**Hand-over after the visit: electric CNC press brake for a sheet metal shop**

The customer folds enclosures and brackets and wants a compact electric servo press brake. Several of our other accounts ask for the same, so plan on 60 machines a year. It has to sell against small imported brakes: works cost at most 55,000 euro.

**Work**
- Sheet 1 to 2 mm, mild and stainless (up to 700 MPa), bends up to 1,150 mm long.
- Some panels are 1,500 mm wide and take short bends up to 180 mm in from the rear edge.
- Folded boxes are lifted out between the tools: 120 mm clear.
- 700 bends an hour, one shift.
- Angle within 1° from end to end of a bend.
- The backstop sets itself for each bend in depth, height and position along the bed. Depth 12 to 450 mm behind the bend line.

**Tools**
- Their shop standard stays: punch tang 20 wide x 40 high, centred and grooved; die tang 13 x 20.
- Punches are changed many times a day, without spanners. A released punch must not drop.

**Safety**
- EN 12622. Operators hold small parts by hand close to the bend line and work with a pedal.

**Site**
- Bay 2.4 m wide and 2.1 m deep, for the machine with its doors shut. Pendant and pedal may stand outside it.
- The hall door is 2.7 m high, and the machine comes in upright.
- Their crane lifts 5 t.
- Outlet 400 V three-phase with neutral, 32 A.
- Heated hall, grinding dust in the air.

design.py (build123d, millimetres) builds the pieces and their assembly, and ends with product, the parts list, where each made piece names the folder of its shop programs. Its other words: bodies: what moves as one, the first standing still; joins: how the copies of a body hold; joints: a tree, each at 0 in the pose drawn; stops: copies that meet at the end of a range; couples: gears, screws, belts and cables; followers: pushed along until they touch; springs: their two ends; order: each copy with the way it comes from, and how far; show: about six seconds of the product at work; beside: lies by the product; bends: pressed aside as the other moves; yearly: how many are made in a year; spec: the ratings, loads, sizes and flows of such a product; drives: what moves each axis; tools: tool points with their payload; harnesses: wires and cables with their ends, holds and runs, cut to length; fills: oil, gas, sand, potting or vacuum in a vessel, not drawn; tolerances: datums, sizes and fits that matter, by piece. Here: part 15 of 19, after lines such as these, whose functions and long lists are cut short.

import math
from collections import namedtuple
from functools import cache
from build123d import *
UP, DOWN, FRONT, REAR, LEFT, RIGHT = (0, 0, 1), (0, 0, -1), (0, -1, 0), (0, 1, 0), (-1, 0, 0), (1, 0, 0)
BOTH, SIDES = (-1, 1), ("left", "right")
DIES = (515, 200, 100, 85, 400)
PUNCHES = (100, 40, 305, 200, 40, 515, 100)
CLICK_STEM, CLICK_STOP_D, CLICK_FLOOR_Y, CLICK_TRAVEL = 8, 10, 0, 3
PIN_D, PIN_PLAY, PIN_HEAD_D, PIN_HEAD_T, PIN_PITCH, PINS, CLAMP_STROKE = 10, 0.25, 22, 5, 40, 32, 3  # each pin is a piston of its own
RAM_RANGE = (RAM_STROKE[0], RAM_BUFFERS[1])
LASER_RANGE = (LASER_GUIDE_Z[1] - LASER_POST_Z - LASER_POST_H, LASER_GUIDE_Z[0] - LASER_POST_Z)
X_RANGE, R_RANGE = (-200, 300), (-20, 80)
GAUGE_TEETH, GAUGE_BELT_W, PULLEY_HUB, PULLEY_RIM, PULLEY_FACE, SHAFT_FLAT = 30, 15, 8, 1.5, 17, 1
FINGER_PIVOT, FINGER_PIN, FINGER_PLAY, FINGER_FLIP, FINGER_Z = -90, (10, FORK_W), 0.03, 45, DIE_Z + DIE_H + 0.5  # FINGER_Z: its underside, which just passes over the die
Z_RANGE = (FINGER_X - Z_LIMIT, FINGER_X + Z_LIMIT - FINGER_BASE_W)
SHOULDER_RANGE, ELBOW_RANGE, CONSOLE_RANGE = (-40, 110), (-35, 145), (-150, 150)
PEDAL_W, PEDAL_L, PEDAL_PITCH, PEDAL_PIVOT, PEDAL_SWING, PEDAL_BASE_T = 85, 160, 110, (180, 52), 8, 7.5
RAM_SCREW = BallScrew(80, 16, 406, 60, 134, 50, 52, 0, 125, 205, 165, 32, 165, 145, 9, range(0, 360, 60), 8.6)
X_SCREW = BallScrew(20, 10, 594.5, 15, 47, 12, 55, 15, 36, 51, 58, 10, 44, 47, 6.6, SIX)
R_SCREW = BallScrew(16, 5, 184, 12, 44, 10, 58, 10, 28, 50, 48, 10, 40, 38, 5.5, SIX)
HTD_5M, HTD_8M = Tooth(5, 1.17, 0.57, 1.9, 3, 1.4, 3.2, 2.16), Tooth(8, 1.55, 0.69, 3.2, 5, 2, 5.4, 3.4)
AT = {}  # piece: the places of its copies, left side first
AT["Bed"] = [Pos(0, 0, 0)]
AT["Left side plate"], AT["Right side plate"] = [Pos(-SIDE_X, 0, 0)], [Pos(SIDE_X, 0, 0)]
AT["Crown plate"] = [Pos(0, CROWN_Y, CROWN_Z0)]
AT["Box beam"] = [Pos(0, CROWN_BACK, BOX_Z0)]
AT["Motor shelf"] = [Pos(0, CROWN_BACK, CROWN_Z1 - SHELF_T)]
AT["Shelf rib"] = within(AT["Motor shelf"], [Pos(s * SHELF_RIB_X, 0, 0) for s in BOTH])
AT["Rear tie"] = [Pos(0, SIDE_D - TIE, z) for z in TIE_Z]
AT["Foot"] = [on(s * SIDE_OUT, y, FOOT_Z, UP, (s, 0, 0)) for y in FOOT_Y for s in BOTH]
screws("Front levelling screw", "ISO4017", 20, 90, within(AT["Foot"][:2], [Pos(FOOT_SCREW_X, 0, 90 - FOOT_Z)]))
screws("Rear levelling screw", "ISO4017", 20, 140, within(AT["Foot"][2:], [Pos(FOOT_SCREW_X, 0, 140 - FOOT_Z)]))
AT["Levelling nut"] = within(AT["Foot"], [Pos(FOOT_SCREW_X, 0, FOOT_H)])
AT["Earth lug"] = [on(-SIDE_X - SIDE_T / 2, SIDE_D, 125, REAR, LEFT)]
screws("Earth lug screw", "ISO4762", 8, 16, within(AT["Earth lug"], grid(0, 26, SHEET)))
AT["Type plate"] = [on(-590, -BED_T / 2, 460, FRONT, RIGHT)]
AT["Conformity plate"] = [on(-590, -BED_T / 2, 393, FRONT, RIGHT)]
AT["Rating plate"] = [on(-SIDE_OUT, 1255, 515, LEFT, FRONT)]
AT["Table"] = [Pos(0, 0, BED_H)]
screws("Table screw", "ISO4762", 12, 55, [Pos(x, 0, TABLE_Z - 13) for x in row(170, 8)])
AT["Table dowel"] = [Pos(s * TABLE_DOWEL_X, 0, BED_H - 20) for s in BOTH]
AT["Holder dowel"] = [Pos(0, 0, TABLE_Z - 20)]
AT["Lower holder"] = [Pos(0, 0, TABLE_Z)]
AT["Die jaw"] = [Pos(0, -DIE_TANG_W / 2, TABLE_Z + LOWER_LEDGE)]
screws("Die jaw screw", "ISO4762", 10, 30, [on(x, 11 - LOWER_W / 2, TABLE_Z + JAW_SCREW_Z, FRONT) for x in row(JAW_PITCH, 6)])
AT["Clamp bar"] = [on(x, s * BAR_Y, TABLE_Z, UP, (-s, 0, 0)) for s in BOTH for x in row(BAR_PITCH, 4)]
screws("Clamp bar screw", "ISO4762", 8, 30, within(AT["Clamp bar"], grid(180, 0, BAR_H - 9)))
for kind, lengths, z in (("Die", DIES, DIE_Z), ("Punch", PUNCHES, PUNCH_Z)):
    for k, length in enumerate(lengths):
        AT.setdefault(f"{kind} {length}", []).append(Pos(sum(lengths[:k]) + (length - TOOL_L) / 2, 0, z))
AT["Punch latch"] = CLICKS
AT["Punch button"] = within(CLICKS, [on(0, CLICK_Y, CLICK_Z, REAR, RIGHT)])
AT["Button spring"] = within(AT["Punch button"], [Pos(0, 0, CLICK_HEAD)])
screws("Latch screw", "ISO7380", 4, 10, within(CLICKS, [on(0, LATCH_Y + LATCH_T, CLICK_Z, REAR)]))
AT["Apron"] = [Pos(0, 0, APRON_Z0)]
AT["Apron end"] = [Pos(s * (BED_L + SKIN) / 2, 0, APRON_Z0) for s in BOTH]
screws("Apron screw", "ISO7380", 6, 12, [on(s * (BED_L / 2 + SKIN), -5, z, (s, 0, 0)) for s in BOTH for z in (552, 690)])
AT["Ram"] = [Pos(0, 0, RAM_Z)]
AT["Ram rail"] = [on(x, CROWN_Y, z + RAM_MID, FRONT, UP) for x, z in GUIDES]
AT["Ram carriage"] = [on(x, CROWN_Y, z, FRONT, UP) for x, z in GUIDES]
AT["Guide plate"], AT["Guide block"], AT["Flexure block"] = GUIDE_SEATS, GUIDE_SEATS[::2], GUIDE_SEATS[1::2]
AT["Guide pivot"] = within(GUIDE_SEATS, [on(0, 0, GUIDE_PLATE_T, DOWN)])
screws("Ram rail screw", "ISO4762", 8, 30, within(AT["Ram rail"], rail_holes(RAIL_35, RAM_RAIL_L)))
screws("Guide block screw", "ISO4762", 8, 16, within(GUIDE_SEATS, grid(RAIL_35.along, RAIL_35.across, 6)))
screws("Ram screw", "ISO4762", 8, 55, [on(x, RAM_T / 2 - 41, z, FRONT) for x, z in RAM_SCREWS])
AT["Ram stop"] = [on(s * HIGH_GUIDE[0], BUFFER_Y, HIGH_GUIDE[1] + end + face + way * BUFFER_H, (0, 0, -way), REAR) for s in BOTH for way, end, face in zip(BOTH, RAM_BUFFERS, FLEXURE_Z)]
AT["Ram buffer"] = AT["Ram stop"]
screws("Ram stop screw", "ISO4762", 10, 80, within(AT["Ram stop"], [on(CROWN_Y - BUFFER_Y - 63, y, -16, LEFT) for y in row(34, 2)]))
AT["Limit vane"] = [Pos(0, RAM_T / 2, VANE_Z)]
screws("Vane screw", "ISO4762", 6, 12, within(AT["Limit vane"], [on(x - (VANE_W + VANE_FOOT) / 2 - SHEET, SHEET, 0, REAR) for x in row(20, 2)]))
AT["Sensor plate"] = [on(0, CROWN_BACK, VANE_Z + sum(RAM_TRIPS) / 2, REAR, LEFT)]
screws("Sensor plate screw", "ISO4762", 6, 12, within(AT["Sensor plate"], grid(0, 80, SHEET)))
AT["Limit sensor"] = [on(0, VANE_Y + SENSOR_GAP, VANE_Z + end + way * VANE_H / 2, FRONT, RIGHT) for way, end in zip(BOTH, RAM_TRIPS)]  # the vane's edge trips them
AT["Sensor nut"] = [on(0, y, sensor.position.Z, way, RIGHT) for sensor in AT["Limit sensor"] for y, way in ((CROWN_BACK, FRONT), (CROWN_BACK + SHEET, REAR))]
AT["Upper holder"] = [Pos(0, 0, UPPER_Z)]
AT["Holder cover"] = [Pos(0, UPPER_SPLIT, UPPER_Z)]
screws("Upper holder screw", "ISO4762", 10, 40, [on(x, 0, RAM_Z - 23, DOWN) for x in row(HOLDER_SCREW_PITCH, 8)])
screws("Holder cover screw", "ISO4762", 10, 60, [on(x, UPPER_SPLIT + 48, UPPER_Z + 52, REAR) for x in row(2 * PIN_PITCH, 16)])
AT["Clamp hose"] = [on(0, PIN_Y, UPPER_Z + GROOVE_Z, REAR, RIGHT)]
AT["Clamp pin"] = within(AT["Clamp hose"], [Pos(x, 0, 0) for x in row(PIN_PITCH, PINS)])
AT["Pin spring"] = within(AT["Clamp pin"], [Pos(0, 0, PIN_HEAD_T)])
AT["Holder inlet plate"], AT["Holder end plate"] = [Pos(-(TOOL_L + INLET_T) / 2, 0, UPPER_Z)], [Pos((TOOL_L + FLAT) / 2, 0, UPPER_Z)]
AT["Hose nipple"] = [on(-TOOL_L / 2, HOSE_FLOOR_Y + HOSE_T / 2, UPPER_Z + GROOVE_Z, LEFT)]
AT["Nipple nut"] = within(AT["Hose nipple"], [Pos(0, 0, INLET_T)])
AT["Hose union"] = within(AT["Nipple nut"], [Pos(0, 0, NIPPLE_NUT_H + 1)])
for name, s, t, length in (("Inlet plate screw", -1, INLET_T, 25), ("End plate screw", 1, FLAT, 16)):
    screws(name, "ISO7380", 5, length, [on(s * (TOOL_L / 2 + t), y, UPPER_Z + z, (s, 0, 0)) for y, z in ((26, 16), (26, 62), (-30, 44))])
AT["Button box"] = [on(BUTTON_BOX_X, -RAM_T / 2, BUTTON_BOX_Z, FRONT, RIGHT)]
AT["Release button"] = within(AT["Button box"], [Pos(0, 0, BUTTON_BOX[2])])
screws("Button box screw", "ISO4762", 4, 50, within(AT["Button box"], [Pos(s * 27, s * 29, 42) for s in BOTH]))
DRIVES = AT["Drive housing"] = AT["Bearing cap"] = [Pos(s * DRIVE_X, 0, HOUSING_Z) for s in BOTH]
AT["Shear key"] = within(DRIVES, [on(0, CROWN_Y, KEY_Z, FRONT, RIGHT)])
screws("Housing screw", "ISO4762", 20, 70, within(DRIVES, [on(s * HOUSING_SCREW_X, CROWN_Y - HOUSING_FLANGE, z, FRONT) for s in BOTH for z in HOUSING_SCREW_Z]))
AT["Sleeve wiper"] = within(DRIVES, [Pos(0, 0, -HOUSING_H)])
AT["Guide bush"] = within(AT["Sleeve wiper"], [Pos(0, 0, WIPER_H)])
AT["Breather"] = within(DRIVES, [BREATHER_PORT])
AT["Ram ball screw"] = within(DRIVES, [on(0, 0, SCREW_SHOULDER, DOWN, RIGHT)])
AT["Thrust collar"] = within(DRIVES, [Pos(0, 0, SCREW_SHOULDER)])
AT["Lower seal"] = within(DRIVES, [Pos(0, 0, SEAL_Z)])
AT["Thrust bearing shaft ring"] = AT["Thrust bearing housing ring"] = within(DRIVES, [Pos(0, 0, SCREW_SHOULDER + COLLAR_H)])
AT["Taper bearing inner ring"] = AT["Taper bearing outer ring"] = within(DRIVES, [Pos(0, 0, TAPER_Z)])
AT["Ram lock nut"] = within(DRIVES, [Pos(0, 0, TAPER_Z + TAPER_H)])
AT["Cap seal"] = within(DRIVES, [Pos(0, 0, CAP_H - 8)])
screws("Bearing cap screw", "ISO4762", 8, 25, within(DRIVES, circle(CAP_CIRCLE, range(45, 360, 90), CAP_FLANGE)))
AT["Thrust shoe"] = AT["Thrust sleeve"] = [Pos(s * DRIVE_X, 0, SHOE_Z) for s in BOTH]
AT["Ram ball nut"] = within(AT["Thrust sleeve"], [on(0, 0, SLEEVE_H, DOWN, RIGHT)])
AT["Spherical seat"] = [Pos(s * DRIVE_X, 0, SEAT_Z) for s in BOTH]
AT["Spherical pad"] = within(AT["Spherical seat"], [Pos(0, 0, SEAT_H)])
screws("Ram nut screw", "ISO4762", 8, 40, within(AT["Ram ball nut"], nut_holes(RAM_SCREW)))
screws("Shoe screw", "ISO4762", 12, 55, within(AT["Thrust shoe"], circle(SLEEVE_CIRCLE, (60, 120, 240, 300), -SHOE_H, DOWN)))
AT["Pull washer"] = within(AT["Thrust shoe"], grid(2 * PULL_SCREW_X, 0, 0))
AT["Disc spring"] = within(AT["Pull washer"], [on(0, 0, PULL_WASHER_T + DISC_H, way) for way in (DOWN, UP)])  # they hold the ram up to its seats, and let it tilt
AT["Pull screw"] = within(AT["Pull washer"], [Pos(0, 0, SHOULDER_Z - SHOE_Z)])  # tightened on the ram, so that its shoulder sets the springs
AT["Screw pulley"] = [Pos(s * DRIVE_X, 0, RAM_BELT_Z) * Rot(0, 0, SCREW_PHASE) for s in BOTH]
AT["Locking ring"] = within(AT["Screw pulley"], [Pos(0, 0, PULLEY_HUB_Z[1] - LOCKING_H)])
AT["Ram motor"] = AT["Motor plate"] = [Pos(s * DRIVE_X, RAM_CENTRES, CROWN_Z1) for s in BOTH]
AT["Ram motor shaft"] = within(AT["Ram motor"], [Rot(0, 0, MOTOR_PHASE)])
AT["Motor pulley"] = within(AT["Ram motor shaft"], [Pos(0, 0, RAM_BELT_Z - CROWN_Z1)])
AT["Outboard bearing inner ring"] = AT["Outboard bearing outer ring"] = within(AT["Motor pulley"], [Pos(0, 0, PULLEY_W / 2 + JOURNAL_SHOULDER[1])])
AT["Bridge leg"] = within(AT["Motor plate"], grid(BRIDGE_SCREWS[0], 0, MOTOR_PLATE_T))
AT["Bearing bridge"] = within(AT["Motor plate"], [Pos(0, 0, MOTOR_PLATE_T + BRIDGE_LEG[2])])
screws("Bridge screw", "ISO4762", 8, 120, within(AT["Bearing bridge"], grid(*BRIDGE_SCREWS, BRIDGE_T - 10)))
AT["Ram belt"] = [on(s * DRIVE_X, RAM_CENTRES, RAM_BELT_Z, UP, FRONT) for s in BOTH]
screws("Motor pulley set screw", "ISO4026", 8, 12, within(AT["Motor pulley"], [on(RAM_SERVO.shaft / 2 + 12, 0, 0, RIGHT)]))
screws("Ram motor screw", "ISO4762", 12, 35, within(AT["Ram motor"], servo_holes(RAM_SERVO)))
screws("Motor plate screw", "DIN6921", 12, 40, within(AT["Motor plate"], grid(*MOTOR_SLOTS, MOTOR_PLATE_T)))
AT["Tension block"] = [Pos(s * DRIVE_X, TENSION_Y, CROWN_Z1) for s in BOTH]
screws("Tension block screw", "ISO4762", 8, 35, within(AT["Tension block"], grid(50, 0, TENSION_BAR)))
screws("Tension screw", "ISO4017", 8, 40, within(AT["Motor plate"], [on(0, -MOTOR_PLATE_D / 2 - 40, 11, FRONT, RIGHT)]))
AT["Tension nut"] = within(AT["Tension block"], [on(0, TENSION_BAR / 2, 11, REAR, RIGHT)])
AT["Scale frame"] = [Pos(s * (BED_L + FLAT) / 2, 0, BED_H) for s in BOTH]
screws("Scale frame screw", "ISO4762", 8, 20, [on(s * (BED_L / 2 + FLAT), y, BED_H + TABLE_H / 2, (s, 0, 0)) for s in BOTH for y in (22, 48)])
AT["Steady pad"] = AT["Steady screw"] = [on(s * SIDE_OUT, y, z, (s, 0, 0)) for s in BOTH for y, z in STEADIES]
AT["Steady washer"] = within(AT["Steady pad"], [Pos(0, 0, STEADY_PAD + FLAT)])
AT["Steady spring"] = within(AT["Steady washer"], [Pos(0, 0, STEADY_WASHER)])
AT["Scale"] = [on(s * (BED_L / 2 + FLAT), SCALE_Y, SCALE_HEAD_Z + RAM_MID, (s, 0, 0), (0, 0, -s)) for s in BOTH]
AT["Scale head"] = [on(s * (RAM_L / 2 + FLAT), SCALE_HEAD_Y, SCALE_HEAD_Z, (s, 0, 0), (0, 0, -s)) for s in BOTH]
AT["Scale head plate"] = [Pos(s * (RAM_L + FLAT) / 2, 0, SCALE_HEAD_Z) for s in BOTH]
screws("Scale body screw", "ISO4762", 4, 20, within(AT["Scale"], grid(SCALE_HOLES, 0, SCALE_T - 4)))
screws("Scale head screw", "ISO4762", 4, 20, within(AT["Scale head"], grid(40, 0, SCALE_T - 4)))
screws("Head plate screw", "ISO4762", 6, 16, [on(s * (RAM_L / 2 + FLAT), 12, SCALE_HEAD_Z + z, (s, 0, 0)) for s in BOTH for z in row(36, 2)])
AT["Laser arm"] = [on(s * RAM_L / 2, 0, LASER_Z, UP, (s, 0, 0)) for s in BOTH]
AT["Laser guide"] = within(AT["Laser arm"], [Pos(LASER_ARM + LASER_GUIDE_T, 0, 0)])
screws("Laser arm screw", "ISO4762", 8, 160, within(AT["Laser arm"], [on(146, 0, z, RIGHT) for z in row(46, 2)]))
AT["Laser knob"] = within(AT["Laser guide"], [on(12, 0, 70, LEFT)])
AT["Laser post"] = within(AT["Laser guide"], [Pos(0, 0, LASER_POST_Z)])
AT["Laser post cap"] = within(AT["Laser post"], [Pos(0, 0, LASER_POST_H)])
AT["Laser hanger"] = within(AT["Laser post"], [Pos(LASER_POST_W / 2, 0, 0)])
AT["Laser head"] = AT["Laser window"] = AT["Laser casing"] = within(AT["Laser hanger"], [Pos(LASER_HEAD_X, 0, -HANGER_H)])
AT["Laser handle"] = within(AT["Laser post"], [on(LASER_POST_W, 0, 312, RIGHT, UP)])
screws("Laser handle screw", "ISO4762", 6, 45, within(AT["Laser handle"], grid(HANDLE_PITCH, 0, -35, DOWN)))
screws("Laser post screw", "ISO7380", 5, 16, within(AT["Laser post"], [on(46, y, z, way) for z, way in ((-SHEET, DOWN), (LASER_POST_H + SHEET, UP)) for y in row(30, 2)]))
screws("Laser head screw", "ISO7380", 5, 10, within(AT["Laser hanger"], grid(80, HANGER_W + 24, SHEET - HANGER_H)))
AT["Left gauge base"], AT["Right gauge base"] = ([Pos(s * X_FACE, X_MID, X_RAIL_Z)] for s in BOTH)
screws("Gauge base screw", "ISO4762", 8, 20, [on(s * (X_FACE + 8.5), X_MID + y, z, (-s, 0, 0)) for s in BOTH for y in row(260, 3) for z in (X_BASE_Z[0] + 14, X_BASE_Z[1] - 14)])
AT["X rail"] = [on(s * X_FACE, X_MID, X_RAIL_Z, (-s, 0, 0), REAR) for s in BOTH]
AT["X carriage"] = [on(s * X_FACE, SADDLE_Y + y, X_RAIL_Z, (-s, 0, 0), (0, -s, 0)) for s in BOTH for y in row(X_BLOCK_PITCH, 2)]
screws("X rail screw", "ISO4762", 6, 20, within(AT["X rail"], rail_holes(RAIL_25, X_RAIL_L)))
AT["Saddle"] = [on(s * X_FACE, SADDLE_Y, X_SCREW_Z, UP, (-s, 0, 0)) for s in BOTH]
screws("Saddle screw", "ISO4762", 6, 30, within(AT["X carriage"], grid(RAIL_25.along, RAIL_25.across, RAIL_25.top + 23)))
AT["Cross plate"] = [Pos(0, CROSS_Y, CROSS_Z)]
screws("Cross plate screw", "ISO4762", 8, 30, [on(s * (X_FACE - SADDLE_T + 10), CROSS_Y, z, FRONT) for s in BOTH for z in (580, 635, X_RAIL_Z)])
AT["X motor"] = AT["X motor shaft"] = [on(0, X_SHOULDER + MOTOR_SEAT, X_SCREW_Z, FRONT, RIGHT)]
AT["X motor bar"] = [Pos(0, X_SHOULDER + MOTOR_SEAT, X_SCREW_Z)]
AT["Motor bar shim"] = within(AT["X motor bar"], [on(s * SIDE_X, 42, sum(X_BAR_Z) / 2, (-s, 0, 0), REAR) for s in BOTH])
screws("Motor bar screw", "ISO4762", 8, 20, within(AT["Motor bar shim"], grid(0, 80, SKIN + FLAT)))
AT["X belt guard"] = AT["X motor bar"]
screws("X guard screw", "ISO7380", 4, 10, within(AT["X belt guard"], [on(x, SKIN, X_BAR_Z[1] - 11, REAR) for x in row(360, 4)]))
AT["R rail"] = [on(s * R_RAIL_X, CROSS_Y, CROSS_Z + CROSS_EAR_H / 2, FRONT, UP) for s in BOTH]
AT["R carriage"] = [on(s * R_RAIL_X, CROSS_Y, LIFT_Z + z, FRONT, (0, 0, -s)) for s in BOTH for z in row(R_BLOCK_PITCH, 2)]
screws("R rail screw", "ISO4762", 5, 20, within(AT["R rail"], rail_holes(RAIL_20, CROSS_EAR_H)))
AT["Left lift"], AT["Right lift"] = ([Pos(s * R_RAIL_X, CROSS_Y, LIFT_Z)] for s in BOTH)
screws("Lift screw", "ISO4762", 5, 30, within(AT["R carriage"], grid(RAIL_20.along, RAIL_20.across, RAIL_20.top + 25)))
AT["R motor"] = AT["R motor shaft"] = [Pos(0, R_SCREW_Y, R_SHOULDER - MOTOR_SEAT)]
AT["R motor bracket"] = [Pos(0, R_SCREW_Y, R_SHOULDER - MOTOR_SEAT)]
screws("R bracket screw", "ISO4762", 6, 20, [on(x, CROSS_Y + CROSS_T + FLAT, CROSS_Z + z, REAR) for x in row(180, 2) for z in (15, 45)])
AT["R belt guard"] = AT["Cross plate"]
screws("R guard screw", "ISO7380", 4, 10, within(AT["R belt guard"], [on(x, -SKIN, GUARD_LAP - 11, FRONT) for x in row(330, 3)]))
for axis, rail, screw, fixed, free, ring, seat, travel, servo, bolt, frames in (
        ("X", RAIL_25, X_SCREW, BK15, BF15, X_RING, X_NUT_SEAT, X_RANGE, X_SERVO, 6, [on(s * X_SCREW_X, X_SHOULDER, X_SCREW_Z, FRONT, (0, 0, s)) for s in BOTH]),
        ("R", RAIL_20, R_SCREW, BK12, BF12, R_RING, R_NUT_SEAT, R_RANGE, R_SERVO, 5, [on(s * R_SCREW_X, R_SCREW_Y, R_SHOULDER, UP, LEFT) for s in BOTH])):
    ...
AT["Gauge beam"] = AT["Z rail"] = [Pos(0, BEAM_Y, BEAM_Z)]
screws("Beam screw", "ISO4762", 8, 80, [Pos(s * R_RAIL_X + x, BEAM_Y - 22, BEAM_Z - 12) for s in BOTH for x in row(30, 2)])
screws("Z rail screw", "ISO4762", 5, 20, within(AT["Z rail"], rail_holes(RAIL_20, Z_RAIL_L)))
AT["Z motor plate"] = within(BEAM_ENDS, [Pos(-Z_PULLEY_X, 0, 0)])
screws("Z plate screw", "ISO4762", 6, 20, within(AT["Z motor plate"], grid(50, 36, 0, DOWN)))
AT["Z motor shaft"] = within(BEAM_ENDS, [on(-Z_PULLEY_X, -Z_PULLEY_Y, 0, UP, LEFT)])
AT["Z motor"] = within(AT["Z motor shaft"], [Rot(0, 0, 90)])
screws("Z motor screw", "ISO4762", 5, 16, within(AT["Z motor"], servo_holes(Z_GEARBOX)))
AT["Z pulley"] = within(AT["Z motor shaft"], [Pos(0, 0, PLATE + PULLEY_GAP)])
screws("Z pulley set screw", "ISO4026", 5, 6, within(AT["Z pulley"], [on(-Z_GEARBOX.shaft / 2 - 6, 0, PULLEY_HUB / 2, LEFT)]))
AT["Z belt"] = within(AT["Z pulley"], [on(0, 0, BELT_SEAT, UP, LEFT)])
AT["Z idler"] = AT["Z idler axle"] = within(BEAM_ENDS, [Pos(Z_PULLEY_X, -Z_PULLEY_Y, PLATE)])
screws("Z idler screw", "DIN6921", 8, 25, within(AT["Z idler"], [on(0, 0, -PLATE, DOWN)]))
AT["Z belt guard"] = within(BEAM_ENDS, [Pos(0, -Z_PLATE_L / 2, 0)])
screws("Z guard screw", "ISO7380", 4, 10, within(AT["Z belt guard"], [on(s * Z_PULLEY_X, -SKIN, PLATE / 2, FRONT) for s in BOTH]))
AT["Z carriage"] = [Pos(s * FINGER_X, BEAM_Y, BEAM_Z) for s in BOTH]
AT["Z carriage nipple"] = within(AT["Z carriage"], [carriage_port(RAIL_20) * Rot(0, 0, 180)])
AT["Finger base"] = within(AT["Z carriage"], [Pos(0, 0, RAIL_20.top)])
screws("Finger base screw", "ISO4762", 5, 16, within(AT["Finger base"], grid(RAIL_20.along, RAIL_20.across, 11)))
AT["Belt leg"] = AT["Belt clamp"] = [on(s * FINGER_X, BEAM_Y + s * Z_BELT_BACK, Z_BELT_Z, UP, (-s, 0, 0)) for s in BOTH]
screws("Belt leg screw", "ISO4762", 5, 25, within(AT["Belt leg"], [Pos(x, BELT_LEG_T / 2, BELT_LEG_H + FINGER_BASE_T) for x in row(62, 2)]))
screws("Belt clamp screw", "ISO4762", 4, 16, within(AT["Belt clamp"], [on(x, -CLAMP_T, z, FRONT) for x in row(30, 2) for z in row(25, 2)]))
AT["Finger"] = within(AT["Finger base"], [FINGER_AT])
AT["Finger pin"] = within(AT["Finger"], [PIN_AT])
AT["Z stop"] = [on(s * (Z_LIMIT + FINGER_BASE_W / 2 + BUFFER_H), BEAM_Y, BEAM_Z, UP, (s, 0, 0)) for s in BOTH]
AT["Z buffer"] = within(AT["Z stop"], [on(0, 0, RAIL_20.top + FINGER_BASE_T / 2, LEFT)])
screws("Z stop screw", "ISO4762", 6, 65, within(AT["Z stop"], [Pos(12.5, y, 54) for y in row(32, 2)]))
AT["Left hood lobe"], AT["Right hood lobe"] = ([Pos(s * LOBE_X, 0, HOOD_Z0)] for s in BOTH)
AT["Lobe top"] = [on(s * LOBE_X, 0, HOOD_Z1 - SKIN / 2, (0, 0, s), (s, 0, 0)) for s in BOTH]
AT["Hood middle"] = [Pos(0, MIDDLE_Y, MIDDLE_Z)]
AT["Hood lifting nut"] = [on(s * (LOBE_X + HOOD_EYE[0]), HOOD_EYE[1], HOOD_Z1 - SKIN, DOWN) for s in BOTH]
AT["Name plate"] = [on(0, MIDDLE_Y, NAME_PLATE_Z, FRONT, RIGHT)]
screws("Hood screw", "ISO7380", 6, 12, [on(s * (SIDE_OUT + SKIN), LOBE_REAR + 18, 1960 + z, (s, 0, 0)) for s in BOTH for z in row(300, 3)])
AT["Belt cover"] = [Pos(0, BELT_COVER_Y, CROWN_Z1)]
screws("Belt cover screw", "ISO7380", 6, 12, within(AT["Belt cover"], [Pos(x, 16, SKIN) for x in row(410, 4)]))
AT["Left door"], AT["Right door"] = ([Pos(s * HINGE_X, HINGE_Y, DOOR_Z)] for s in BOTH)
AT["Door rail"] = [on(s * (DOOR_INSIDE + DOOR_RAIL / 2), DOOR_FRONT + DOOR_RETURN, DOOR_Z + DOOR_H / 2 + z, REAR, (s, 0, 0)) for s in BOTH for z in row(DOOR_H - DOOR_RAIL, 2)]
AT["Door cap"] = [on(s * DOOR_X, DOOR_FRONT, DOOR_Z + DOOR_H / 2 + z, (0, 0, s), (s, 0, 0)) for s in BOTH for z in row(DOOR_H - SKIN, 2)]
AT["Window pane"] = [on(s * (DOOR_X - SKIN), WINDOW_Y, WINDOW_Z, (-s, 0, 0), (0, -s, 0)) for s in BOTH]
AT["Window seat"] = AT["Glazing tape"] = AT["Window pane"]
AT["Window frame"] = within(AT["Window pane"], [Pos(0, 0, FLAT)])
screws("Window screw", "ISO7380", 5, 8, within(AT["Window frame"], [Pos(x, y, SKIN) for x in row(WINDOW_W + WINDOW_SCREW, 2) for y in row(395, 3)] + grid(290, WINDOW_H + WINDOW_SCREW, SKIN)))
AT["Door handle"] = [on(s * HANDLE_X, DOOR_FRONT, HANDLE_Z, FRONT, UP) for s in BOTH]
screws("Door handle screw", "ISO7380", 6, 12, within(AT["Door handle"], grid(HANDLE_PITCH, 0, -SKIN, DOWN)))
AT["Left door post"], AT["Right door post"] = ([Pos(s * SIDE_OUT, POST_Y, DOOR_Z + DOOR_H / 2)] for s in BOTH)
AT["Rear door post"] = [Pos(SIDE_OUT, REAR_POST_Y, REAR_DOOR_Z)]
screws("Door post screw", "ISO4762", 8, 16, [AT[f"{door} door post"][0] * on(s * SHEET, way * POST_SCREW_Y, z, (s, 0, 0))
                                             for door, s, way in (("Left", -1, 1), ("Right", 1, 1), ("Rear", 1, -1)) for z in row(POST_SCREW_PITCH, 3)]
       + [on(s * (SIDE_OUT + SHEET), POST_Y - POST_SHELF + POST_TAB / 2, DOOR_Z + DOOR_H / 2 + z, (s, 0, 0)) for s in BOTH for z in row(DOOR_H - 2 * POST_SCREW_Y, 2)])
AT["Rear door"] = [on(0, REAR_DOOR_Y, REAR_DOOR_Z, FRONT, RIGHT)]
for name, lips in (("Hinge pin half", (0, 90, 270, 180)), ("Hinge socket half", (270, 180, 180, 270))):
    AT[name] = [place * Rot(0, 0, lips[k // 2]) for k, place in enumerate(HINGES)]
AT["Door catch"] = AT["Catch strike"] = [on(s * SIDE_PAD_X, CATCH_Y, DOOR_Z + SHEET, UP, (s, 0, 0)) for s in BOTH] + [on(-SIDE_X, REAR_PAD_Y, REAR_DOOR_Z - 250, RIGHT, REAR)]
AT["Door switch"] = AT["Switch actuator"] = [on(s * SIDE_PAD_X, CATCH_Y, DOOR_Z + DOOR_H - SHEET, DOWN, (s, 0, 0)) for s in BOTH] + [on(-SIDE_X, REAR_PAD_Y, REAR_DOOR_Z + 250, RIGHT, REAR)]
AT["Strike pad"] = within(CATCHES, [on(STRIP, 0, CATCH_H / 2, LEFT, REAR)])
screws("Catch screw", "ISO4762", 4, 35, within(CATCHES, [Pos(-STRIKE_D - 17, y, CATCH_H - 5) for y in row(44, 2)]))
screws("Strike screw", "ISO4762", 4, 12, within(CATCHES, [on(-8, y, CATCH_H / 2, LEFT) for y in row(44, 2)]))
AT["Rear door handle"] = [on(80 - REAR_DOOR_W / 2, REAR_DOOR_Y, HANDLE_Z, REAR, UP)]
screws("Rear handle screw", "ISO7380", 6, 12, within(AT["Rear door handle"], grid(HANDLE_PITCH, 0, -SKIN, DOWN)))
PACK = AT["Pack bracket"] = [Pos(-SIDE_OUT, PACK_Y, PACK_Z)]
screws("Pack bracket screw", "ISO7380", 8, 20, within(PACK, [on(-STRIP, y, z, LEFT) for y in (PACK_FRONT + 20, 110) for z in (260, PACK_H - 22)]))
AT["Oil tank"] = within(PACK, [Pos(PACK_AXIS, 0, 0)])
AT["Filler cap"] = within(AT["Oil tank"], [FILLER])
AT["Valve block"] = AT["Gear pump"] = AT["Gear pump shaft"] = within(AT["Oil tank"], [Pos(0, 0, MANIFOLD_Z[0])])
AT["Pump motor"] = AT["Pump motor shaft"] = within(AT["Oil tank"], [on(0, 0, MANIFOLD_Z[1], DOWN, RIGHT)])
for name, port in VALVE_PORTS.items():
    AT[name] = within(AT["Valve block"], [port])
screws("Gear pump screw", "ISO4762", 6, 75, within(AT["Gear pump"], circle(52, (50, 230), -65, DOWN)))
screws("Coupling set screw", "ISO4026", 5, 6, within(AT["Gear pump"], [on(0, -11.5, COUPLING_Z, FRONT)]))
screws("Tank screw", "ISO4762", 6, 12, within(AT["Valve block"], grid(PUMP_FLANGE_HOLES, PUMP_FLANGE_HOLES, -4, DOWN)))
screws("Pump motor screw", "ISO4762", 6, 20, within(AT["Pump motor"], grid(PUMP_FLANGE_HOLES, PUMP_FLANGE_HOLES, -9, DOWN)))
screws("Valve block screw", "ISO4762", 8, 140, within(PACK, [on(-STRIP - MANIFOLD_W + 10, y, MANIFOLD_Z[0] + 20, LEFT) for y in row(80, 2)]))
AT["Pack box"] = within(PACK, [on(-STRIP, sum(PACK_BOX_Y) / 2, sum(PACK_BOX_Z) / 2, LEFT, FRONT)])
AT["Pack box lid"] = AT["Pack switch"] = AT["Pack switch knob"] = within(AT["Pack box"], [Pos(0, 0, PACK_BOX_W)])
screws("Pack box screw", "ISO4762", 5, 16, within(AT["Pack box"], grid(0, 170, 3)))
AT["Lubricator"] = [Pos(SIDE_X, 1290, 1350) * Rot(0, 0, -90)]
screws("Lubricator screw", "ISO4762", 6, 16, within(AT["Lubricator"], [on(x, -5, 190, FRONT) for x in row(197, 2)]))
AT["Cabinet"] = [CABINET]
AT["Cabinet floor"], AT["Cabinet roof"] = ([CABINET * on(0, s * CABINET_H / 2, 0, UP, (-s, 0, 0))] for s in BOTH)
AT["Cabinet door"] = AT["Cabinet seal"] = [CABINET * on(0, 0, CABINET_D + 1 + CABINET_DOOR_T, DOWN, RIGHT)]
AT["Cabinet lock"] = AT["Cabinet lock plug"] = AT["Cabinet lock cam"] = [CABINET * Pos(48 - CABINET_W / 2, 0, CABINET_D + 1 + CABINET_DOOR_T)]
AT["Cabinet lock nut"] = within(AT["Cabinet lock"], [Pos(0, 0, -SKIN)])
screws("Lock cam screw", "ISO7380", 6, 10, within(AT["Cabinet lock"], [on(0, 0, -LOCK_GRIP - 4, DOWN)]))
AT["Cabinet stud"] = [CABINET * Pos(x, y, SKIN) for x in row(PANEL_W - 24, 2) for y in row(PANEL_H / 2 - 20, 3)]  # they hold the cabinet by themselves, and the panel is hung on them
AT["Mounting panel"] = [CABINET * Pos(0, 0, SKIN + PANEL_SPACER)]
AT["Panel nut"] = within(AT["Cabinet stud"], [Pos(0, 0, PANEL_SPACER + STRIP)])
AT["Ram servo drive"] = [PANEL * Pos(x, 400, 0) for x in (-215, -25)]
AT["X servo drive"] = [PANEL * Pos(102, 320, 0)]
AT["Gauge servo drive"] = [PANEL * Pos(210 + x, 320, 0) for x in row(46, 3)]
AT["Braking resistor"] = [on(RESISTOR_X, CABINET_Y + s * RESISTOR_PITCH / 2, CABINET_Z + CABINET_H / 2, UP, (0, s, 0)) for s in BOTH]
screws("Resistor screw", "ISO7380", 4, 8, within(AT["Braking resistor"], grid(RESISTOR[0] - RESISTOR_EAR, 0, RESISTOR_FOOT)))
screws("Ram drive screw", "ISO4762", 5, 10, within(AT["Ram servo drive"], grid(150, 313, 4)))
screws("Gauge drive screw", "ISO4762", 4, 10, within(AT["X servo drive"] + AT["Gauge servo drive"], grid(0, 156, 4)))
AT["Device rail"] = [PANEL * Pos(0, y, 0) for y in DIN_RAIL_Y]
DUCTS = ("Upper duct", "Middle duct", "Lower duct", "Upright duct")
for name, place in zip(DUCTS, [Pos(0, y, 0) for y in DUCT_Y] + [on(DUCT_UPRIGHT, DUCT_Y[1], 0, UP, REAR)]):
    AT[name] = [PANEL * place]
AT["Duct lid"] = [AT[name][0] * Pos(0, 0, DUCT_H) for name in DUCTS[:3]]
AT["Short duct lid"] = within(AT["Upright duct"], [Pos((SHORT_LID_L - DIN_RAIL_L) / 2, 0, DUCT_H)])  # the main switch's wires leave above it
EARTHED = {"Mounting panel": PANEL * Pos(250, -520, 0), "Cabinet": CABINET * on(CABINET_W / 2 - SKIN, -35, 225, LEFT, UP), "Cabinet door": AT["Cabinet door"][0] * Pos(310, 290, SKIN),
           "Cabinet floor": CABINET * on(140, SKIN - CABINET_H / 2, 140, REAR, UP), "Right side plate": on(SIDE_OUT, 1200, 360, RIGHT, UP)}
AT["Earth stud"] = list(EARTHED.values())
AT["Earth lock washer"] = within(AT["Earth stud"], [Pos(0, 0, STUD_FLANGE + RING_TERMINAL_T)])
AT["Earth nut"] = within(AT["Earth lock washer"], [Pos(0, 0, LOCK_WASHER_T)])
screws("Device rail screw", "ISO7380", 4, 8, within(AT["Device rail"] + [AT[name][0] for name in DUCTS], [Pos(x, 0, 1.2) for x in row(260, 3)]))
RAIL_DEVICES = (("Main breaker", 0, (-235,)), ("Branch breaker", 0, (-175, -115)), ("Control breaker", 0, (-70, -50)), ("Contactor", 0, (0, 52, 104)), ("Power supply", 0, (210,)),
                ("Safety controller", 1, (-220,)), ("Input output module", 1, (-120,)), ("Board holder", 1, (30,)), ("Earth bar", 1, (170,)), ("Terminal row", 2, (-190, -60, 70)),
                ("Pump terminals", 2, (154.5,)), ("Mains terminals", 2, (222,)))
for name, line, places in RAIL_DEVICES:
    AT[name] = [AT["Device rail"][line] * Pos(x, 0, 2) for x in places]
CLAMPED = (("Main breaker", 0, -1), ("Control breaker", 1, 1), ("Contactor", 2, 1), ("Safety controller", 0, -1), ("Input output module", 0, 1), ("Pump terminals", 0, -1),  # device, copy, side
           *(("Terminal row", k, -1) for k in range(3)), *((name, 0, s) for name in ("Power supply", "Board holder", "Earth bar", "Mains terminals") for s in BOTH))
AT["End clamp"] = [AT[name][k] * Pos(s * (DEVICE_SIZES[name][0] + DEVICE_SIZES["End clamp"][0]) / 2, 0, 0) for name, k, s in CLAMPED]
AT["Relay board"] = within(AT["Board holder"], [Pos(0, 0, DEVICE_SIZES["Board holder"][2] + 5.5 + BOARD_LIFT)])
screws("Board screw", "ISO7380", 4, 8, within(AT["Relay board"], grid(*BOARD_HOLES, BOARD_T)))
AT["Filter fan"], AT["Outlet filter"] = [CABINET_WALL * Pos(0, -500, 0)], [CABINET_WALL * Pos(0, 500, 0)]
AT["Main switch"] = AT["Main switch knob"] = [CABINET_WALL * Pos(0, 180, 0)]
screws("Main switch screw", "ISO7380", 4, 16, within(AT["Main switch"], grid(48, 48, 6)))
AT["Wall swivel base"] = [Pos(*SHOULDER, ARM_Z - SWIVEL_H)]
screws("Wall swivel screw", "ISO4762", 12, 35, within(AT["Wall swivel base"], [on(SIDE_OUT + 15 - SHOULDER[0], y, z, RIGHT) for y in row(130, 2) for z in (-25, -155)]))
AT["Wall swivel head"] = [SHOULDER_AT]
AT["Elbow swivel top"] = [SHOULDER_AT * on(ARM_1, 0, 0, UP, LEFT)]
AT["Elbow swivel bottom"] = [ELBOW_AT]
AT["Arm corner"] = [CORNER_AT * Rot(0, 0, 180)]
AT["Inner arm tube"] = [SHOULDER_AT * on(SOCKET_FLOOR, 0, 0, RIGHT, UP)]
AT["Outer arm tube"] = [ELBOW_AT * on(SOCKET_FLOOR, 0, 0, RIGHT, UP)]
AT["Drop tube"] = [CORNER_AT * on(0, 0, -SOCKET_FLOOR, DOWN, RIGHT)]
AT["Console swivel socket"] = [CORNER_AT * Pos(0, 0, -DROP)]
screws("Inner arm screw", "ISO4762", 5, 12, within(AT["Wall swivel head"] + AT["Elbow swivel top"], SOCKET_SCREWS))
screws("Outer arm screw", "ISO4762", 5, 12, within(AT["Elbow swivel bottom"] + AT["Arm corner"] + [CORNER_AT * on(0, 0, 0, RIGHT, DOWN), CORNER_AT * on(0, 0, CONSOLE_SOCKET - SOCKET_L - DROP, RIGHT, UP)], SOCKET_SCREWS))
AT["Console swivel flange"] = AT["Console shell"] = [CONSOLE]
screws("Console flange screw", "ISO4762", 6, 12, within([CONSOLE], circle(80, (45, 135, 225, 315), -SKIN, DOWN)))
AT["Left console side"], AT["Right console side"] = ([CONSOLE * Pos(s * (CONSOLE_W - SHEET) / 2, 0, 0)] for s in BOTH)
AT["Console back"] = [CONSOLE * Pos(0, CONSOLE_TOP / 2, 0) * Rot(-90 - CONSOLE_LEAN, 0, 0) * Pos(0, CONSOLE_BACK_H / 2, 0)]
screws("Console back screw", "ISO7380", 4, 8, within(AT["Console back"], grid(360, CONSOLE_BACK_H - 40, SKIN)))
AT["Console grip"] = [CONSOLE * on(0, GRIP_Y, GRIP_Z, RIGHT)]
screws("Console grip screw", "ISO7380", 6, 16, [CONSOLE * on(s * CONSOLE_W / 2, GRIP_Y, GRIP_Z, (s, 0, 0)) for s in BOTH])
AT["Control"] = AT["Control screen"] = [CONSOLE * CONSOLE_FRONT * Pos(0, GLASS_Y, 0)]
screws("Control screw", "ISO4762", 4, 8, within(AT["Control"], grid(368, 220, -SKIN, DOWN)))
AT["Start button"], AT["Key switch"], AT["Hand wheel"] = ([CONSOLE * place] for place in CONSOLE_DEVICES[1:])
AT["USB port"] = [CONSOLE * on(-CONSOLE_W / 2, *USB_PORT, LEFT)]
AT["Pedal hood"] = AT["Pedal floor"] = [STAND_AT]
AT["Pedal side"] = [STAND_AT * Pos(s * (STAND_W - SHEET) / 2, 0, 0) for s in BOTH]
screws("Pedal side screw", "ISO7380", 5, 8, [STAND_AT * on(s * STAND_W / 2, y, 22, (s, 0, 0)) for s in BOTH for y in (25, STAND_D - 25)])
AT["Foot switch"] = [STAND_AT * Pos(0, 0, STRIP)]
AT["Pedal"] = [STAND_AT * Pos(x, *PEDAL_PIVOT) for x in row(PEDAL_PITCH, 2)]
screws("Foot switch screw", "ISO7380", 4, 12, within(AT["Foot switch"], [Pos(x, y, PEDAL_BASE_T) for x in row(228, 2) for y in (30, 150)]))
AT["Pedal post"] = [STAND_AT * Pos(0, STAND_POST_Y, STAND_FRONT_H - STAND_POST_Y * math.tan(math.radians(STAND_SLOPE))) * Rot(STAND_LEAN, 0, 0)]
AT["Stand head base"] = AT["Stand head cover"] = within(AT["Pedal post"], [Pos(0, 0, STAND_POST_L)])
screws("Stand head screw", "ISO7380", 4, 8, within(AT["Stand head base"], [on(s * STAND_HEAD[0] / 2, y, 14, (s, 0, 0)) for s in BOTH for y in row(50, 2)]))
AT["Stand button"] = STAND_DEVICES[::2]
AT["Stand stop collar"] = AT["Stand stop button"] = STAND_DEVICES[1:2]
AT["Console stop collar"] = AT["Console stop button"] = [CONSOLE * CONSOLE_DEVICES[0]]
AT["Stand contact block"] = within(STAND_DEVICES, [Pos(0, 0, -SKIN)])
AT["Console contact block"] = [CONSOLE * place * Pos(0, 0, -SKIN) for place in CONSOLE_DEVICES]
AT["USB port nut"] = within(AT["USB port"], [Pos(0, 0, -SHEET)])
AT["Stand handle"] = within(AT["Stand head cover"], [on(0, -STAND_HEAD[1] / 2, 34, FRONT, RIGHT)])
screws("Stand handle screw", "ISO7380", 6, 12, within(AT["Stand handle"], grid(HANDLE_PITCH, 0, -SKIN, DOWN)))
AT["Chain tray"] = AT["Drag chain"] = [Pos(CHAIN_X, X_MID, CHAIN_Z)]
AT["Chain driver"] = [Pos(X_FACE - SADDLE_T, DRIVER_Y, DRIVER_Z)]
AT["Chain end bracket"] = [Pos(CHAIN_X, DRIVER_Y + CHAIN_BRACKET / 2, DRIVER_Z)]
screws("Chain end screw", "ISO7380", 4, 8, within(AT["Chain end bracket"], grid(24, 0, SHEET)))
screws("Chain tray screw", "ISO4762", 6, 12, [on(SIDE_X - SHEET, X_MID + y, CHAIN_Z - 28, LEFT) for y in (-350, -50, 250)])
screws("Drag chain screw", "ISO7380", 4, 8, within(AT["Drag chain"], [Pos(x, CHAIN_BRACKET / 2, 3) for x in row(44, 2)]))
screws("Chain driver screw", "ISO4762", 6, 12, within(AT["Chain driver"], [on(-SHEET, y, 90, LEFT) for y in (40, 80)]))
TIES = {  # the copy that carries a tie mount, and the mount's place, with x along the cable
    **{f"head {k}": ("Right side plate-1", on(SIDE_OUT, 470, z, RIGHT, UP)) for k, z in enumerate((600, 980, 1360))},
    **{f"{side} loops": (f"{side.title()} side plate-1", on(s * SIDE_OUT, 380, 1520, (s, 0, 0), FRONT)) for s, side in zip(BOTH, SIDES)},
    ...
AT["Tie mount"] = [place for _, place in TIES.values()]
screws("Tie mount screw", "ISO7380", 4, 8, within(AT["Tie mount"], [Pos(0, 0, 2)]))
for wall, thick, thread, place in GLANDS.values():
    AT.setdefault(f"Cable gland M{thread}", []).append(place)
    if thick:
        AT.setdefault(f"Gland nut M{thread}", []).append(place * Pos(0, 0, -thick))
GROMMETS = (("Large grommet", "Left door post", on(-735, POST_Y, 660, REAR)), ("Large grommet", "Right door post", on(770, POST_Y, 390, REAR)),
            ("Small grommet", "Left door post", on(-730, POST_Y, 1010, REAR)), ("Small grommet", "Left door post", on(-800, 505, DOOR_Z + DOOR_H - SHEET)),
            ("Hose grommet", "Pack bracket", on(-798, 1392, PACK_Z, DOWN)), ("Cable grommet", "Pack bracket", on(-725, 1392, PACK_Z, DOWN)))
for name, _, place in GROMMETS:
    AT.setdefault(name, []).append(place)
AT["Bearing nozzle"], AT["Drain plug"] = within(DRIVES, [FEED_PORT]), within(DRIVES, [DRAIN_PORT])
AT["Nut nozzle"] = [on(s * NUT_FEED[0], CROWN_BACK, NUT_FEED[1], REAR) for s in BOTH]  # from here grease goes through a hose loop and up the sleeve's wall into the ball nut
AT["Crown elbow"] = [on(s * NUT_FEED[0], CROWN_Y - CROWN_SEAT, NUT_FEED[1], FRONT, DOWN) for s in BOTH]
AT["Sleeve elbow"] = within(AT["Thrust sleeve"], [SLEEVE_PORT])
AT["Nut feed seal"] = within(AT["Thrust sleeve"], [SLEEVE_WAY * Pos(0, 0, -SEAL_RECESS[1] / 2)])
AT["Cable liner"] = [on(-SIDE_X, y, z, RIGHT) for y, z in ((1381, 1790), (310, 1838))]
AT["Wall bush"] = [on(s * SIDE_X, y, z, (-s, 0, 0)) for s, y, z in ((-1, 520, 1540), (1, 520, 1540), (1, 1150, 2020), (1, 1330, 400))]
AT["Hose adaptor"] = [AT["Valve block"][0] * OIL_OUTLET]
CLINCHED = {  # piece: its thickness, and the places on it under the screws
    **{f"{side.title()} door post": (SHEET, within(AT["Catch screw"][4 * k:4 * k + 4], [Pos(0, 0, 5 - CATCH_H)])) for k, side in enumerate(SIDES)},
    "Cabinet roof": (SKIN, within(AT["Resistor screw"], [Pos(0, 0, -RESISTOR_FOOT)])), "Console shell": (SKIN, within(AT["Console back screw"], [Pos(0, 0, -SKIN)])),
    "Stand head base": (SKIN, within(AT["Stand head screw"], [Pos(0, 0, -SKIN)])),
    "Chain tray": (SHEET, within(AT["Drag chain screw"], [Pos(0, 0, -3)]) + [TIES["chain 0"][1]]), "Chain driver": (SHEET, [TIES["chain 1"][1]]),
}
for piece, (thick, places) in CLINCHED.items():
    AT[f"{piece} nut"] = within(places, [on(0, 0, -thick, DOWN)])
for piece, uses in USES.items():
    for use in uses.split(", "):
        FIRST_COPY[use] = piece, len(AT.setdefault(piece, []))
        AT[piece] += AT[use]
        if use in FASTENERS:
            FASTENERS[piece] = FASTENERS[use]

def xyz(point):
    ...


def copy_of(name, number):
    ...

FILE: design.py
def copies(names, share=0, shares=1):
    """The copies of some pieces or uses, or one of several equal shares of each."""
    return [copy_of(name, k + 1) for name in names.split(", ") for k in range(len(AT[name])) if k * shares // len(AT[name]) == share]


def place_of(copy):
    name, number = copy.rsplit("-", 1)
    return AT[name][int(number) - 1]


def joined(kind, names, to):
    """Each copy of the pieces is joined to the copy of 'to' that has the same share."""
    return [[copy, host, kind] for k, host in enumerate(copies(to)) for copy in copies(names, k, len(copies(to)))]


def slide(name, base, body, copy, axis, limits, **more):
    return {"name": name, "type": "slide", "on": base, "moves": body, "at": xyz(place_of(copy).position), "axis": list(axis), "range": list(limits), **more}


def hinge(body, base, copy, axis, limits=None, **more):
    return {"name": body, "type": "hinge", "on": base, "moves": body, "at": xyz(place_of(copy).position), "axis": list(axis), **({"range": list(limits)} if limits else {}), **more}


def stop(joint, at, *between):
    return {"joint": joint, "at": at, "between": list(between)}


ALL_DIES, ALL_PUNCHES = (sorted(copies(", ".join(f"{kind} {n}" for n in set(lengths))), key=lambda copy: place_of(copy).position.X) for kind, lengths in (("Die", DIES), ("Punch", PUNCHES)))
EARTH_POINT = "Earth stud, Earth lock washer, Earth nut"
BODIES = {
    "frame": [],
    "ram": copies("Ram, Limit vane, Vane screw, Ram carriage, Guide plate, Guide pivot, Guide block, Flexure block, Guide block screw, Ram screw, Upper holder, Holder cover, Upper holder screw, "
                  "Holder cover screw, Hose nipple, Nipple nut, Hose union, Pin spring, Holder inlet plate, Holder end plate, "
                  "End plate screw, Button box, Release button, Button box screw, Thrust shoe, Thrust sleeve, Ram ball nut, Spherical seat, Spherical pad, Ram nut screw, Shoe screw, Pull screw, "
                  "Pull washer, Disc spring, Sleeve elbow, Nut feed seal, Button spring, Inlet plate screw, Scale head, Scale head plate, Scale head screw, Head plate screw, Laser arm, Laser guide, Laser arm screw, Laser knob") + ALL_PUNCHES,
    "clamp": copies("Clamp hose"),  # oil moves the wall on which the pins bear; its back and its end on the nipple stay put
    "gauge carriage": copies("X carriage, Saddle, Saddle screw, Cross plate, Cross plate screw, X ball nut, X nut screw, R rail, R rail screw, R motor, R motor bracket, R bracket screw, "
                             "R motor screw, R fixed support, R free support, R support screw, R buffer ring, R belt, Chain driver, Chain driver screw, Chain driver nut, Chain end bracket, Chain end screw, X carriage nipple, X nut nipple, "
                             "R idler axle, R long idler screw, R short idler screw, R belt guard, R guard screw") + ["Idler spacer-2"],
    "gauge beam": copies("R carriage, Left lift, Right lift, Lift screw, R ball nut, R nut screw, Gauge beam, Beam screw, Z rail, Z rail screw, Z motor plate, Z plate screw, Z motor, "
                         "Z motor screw, Z belt, Z idler axle, Z idler screw, Z stop, Z buffer, Z stop screw, Z belt guard, Z guard screw, R carriage nipple, R nut nipple"),
    "pump": copies("Pump motor shaft, Gear pump shaft, Coupling set screw"),
    "rear door": copies("Rear door, Rear door handle, Rear handle screw") + copies("Hinge socket half", 2, 4) + copies("Strike pad, Catch strike, Switch actuator, Strike screw", 2, 3),
    "cabinet door": copies("Cabinet door, Cabinet seal, Cabinet lock, Cabinet lock nut") + copies("Hinge socket half", 3, 4) + copies(EARTH_POINT, 2, len(EARTHED)),
    "cabinet lock": copies("Cabinet lock plug, Cabinet lock cam, Lock cam screw"),
    "inner arm": copies("Wall swivel head, Inner arm tube, Elbow swivel top, Inner arm screw"),
    "outer arm": copies("Elbow swivel bottom, Outer arm tube, Arm corner, Drop tube, Console swivel socket, Outer arm screw"),
    "console": copies("Console swivel flange, Console shell, Console shell nut, Console flange screw, Left console side, Right console side, Console back, Console back screw, Console grip, Console grip screw, Control, "
                      "Control screen, Control screw, Start button, Key switch, Hand wheel, USB port, USB port nut, Console stop collar, Console stop button, Console contact block"),
}
JOINTS = [
    slide("ram", "frame", "ram", "Ram-1", UP, RAM_RANGE),
    slide("clamp", "ram", "clamp", "Clamp hose-1", REAR, (-CLAMP_STROKE, 0), holds_by="load"),
    slide("gauge X", "frame", "gauge carriage", "Cross plate-1", REAR, X_RANGE),
    slide("gauge R", "gauge carriage", "gauge beam", "Gauge beam-1", UP, R_RANGE),
    hinge("pump", "frame", "Pump motor shaft-1", UP),
    hinge("rear door", "frame", "Hinge pin half-5", DOWN, (0, 180), lifts_off=True),
    hinge("cabinet door", "frame", "Hinge pin half-7", UP, (0, 180), lifts_off=True),
    hinge("cabinet lock", "cabinet door", "Cabinet lock-1", LEFT, (0, 90), holds_by=["Cabinet lock-1", "Cabinet lock plug-1"]),
    hinge("inner arm", "frame", "Wall swivel base-1", UP, SHOULDER_RANGE, holds_by=["Wall swivel base-1", "Wall swivel head-1"]),
    hinge("outer arm", "inner arm", "Elbow swivel bottom-1", UP, ELBOW_RANGE, holds_by=["Elbow swivel top-1", "Elbow swivel bottom-1"], after={"inner arm": 30}),
    hinge("console", "outer arm", "Console swivel flange-1", UP, CONSOLE_RANGE, holds_by=["Console swivel socket-1", "Console swivel flange-1"]),
]
STOPS = [stop("ram", RAM_RANGE[0], "Punch 305-1", "Die 515-1"), stop("ram", RAM_RANGE[1], "Flexure block-1", "Ram buffer-2")]
STOPS += [stop("gauge X", end, "X ball nut-1", f"X buffer ring-{2 - k}") for k, end in enumerate(X_RANGE)]
STOPS += [stop("gauge R", end, "R ball nut-1", f"R buffer ring-{k + 1}") for k, end in enumerate(R_RANGE)]
STOPS += [stop(joint["name"], end, *joint["holds_by"]) for joint in JOINTS[-3:] for end in joint["range"]]
COUPLES, FOLLOWERS = [], []
for n, pin in enumerate(copies("Clamp pin"), 1):
    BODIES[f"clamp {n}"] = [pin]
    JOINTS.append(slide(f"clamp {n}", "ram", f"clamp {n}", pin, REAR, (-CLAMP_STROKE, 0), holds_by="load"))
    FOLLOWERS.append({"joint": f"clamp {n}", "between": [pin, "Clamp hose-1"], "toward": -1})
for n, punch in enumerate(ALL_PUNCHES, 1):
    BODIES[f"click {n}"] = copies("Punch button, Punch latch, Latch screw", n - 1, len(PUNCHES))
    JOINTS.append(slide(f"click {n}", "ram", f"click {n}", f"Punch button-{n}", REAR, (0, CLICK_TRAVEL)))
    STOPS += [stop(f"click {n}", 0, f"Punch latch-{n}", punch), stop(f"click {n}", CLICK_TRAVEL, f"Punch button-{n}", punch)]
for axis, base, way in (("X", "frame", REAR), ("R", "gauge carriage", UP)):
    BODIES[f"{axis} motor"] = copies(f"{axis} motor shaft, {axis} motor pulley, {axis} motor set screw")
    JOINTS.append(hinge(f"{axis} motor", base, f"{axis} motor shaft-1", way))
for k, (s, side) in enumerate(zip(BOTH, SIDES)):
    n, z = k + 1, f"Z{k + 1}"
    for body, names in ((f"{side} ram screw", "Ram ball screw, Thrust collar, Thrust bearing shaft ring, Taper bearing inner ring, Ram lock nut, Screw pulley, Locking ring"),
                        (f"{side} ram motor", "Ram motor shaft, Motor pulley, Motor pulley set screw, Outboard bearing inner ring"),
                        (f"{side} laser", "Laser post, Laser post cap, Laser hanger, Laser head, Laser window, Laser casing, Laser post screw, Laser head screw, Laser handle, Laser handle screw"),
                        (f"{z} slide", "Z carriage, Z carriage nipple, Finger base, Finger base screw, Belt leg, Belt clamp, Belt leg screw, Belt clamp screw, Finger pin"),
                        (f"{z} motor", "Z motor shaft, Z pulley, Z pulley set screw"), (f"{z} idler", "Z idler"), (f"{side} finger", "Finger"), (f"{side} pedal", "Pedal"),
                        (f"{side} door", "Door rail, Door cap, Window pane, Window frame, Glazing tape, Window seat, Window screw, Door handle, Door handle screw")):
        BODIES[body] = copies(names, k, 2)
    BODIES[f"{side} door"] += copies(f"{side.title()} door") + copies("Hinge socket half", k, 4) + copies("Strike pad, Catch strike, Switch actuator, Strike screw", k, 3)
    JOINTS += [
        hinge(f"{side} ram screw", "frame", f"Ram ball screw-{n}", UP),
        hinge(f"{side} ram motor", "frame", f"Ram motor shaft-{n}", UP),
        slide(f"{side} laser", "ram", f"{side} laser", f"Laser guide-{n}", UP, LASER_RANGE, holds_by=[f"Laser knob-{n}", f"Laser post-{n}"]),
        slide(f"gauge {z}", "gauge beam", f"{z} slide", f"Z carriage-{n}", (-s, 0, 0), Z_RANGE, after={f"gauge Z{2 - k}": Z_RANGE[0]}),
        hinge(f"{z} motor", "gauge beam", f"Z motor shaft-{n}", UP),
        hinge(f"{z} idler", "gauge beam", copy_of("Z idler", n), UP),
        hinge(f"{side} finger", f"{z} slide", f"Finger-{n}", LEFT, (0, FINGER_FLIP), holds_by="load"),
        hinge(f"{side} door", "frame", f"Hinge pin half-{2 * k + 1}", (0, 0, s), (0, 90), lifts_off=True, **({"after": {"inner arm": 90}} if s > 0 else {})),
        hinge(f"{side} pedal", "frame", f"Pedal-{n}", RIGHT, (0, PEDAL_SWING), holds_by=["Foot switch-1", f"Pedal-{n}"]),  # the switch's own spring holds it up, and it keeps no other setting
    ]
    STOPS += [stop(f"{side} laser", LASER_RANGE[0], f"Laser post cap-{n}", f"Laser guide-{n}"), stop(f"{side} laser", LASER_RANGE[1], f"Laser hanger-{n}", f"Laser guide-{n}"),
              stop(f"gauge {z}", Z_RANGE[0], f"Finger base-{n}", f"Z buffer-{n}"), stop(f"gauge {z}", Z_RANGE[1], f"Finger base-{n}", f"Finger base-{2 - k}"),
              stop(f"{side} door", 0, f"Catch strike-{n}", f"Door catch-{n}"), stop(f"{side} door", 90, f"{side.title()} door-1", f"{side.title()} door post-1"),
              *(stop(f"{side} finger", end, f"Finger-{n}", f"Finger base-{n}") for end in (0, FINGER_FLIP)),
              *(stop(f"{side} pedal", end, f"Pedal-{n}", "Foot switch-1") for end in (0, PEDAL_SWING))]
    COUPLES += [
        {"follows": f"{side} ram screw", "drive": "ram", "ratio": -360 / RAM_SCREW.lead, "between": [f"Ram ball screw-{n}", f"Ram ball nut-{n}"], "unit": True},
        {"follows": f"{side} ram motor", "drive": f"{side} ram screw", "between": [f"Motor pulley-{n}", f"Screw pulley-{n}"], "belt": f"Ram belt-{n}"},
        {"follows": f"{z} motor", "drive": f"gauge {z}", "ratio": -360 / (GAUGE_TEETH * HTD_5M.pitch), "between": [f"Z pulley-{n}", f"Belt clamp-{n}"], "belt": f"Z belt-{n}"},  # the belt goes along with its clamp
        {"follows": f"{z} idler", "drive": f"{z} motor", "between": [copy_of("Z idler", n), f"Z pulley-{n}"], "belt": f"Z belt-{n}"},
    ]
    for axis, screw, base, way in (("X", X_SCREW, "frame", REAR), ("R", R_SCREW, "gauge carriage", UP)):
        body = f"{side} {axis} screw"
        BODIES[body] = copies(f"{axis} ball screw, {axis} fixed bearing, {axis} free bearing, {axis} circlip, {axis} lock nut, {axis} pulley, {axis} pulley set screw", k, 2)
        JOINTS.append(hinge(body, base, f"{axis} ball screw-{n}", way))
        COUPLES.append({"follows": body, "drive": f"gauge {axis}", "ratio": -360 / screw.lead, "between": [f"{axis} ball screw-{n}", f"{axis} ball nut-{n}"], "unit": True} if s < 0 else
                       {"follows": body, "drive": f"{axis} motor", "between": [f"{axis} pulley-{n}", f"{axis} motor pulley-1"], "belt": f"{axis} belt-{n}"})
        if s < 0:
            COUPLES.append({"follows": f"{axis} motor", "drive": body, "between": [f"{axis} motor pulley-1", f"{axis} pulley-{n}"], "belt": f"{axis} belt-{n}"})
        BODIES[f"{side} {axis} idler"] = [copy_of(f"{axis} idler", n)]
        JOINTS.append(hinge(f"{side} {axis} idler", base, copy_of(f"{axis} idler", n), way))
        COUPLES.append({"follows": f"{side} {axis} idler", "drive": body, "between": [copy_of(f"{axis} idler", n), f"{axis} pulley-{n}"], "belt": f"{axis} belt-{n}"})
for n, (host, _) in enumerate(TIES.values(), 1):
    for members in BODIES.values():
        if host in members:
            members.append(f"Tie mount-{n}")

JOINS = [
    *(join for plate in ("Left side plate", "Right side plate") for join in joined("weld", "Bed, Crown plate, Box beam, Motor shelf, Rear tie", plate)),
    *joined("weld", "Box beam, Motor shelf, Shelf rib", "Crown plate"), *joined("weld", "Shelf rib", "Motor shelf"),
    *([foot, f"{SIDES[k % 2].title()} side plate-1", "weld"] for k, foot in enumerate(copies("Foot"))),
    *joined("glue", "Type plate, Conformity plate", "Bed"), *joined("glue", "Rating plate", "Left side plate"), *joined("glue", "Name plate", "Hood middle"),
    *joined("weld", "Apron end", "Apron"),
    *([die, seat, "rests"] for die in ALL_DIES for seat in copies("Lower holder, Die jaw")),  # they are clamped as well: the jaw's screws squeeze their tangs
    *joined("press", "Table dowel", "Bed"), *joined("press", "Holder dowel", "Table"), *joined("press", "Finger pin", "Finger base"),
    *joined("glue", "Guide bush", "Drive housing"), *joined("press", "Sleeve wiper, Lower seal", "Drive housing"), *joined("press", "Cap seal", "Bearing cap"),
    *joined("press", "Thrust bearing shaft ring, Taper bearing inner ring", "Ram ball screw"),
    *joined("press", "Spherical pad", "Thrust shoe"), *joined("press", "Outboard bearing inner ring", "Motor pulley"),
    *joined("press", "Locking ring", "Ram ball screw"), *joined("press", "Locking ring", "Screw pulley"),  # it slides in loose, and its screws draw its cones tight on shaft and hub
    *joined("press", "X free bearing", "X ball screw"), *joined("press", "R free bearing", "R ball screw"), *joined("snap", "X circlip", "X ball screw"), *joined("snap", "R circlip", "R ball screw"),
    *([f"{axis} buffer ring-{2 * n - 1 + k}", f"{axis} {end} support-{n}", "glue"] for axis in "XR" for n in (1, 2) for k, end in enumerate(("fixed", "free"))),
    *joined("weld", "Lobe top", "Left hood lobe, Right hood lobe"), *joined("weld", "Left hood lobe, Right hood lobe", "Hood middle"), *joined("weld", "Hood lifting nut", "Lobe top"),
    *joined("weld", "Door rail, Door cap, Window seat", "Left door, Right door"), *joined("weld", "Strike pad", "Door rail, Rear door, Rear door"), *joined("glue", "Glazing tape", "Window pane"),
    *joined("weld", "Hinge socket half", "Left door, Right door, Rear door, Cabinet door"), *joined("weld", "Hinge pin half", "Left door post, Right door post, Rear door post, Cabinet"),
    *joined("weld", "Cabinet floor, Cabinet roof", "Cabinet"), *joined("glue", "Cabinet seal", "Cabinet door"),
    *joined("weld", "Earth stud", ", ".join(EARTHED)), *joined("snap", "Duct lid", ", ".join(DUCTS[:3])), *joined("snap", "Short duct lid", "Upright duct"),
    *joined("snap", "Filter fan, Outlet filter", "Cabinet"), *([copy, f"Device rail-{line + 1}", "snap"] for name, line, _ in RAIL_DEVICES for copy in copies(name)),
    *([f"End clamp-{n}", f"Device rail-{line + 1}", "clamp"] for n, (held, _, _) in enumerate(CLAMPED, 1) for name, line, _ in RAIL_DEVICES if name == held),
    *([f"{name}-{AT[name].index(place) + 1}", f"{wall}-1", "snap"] for name, wall, place in GROMMETS),
    *joined("weld", "Left console side, Right console side", "Console shell"), *(join for piece in CLINCHED for join in joined("press", f"{piece} nut", piece)),
    *joined("weld", "Pedal side, Pedal post", "Pedal hood"), *joined("weld", "Stand head base", "Pedal post"),
]


# ================================================================ order of assembly
def put(items, way=None, travel=None, **more):
    """One step; items: copies, or the names of pieces."""
    step = {"put": items if isinstance(items, list) else [items] if items[0] == "@" else copies(items), **more}
    return [{**step, "from": xyz(way), "travel": travel} if way else step]


def each(items, way, travel):
    return [step for copy in (items if isinstance(items, list) else copies(items)) for step in put([copy], way, travel)]
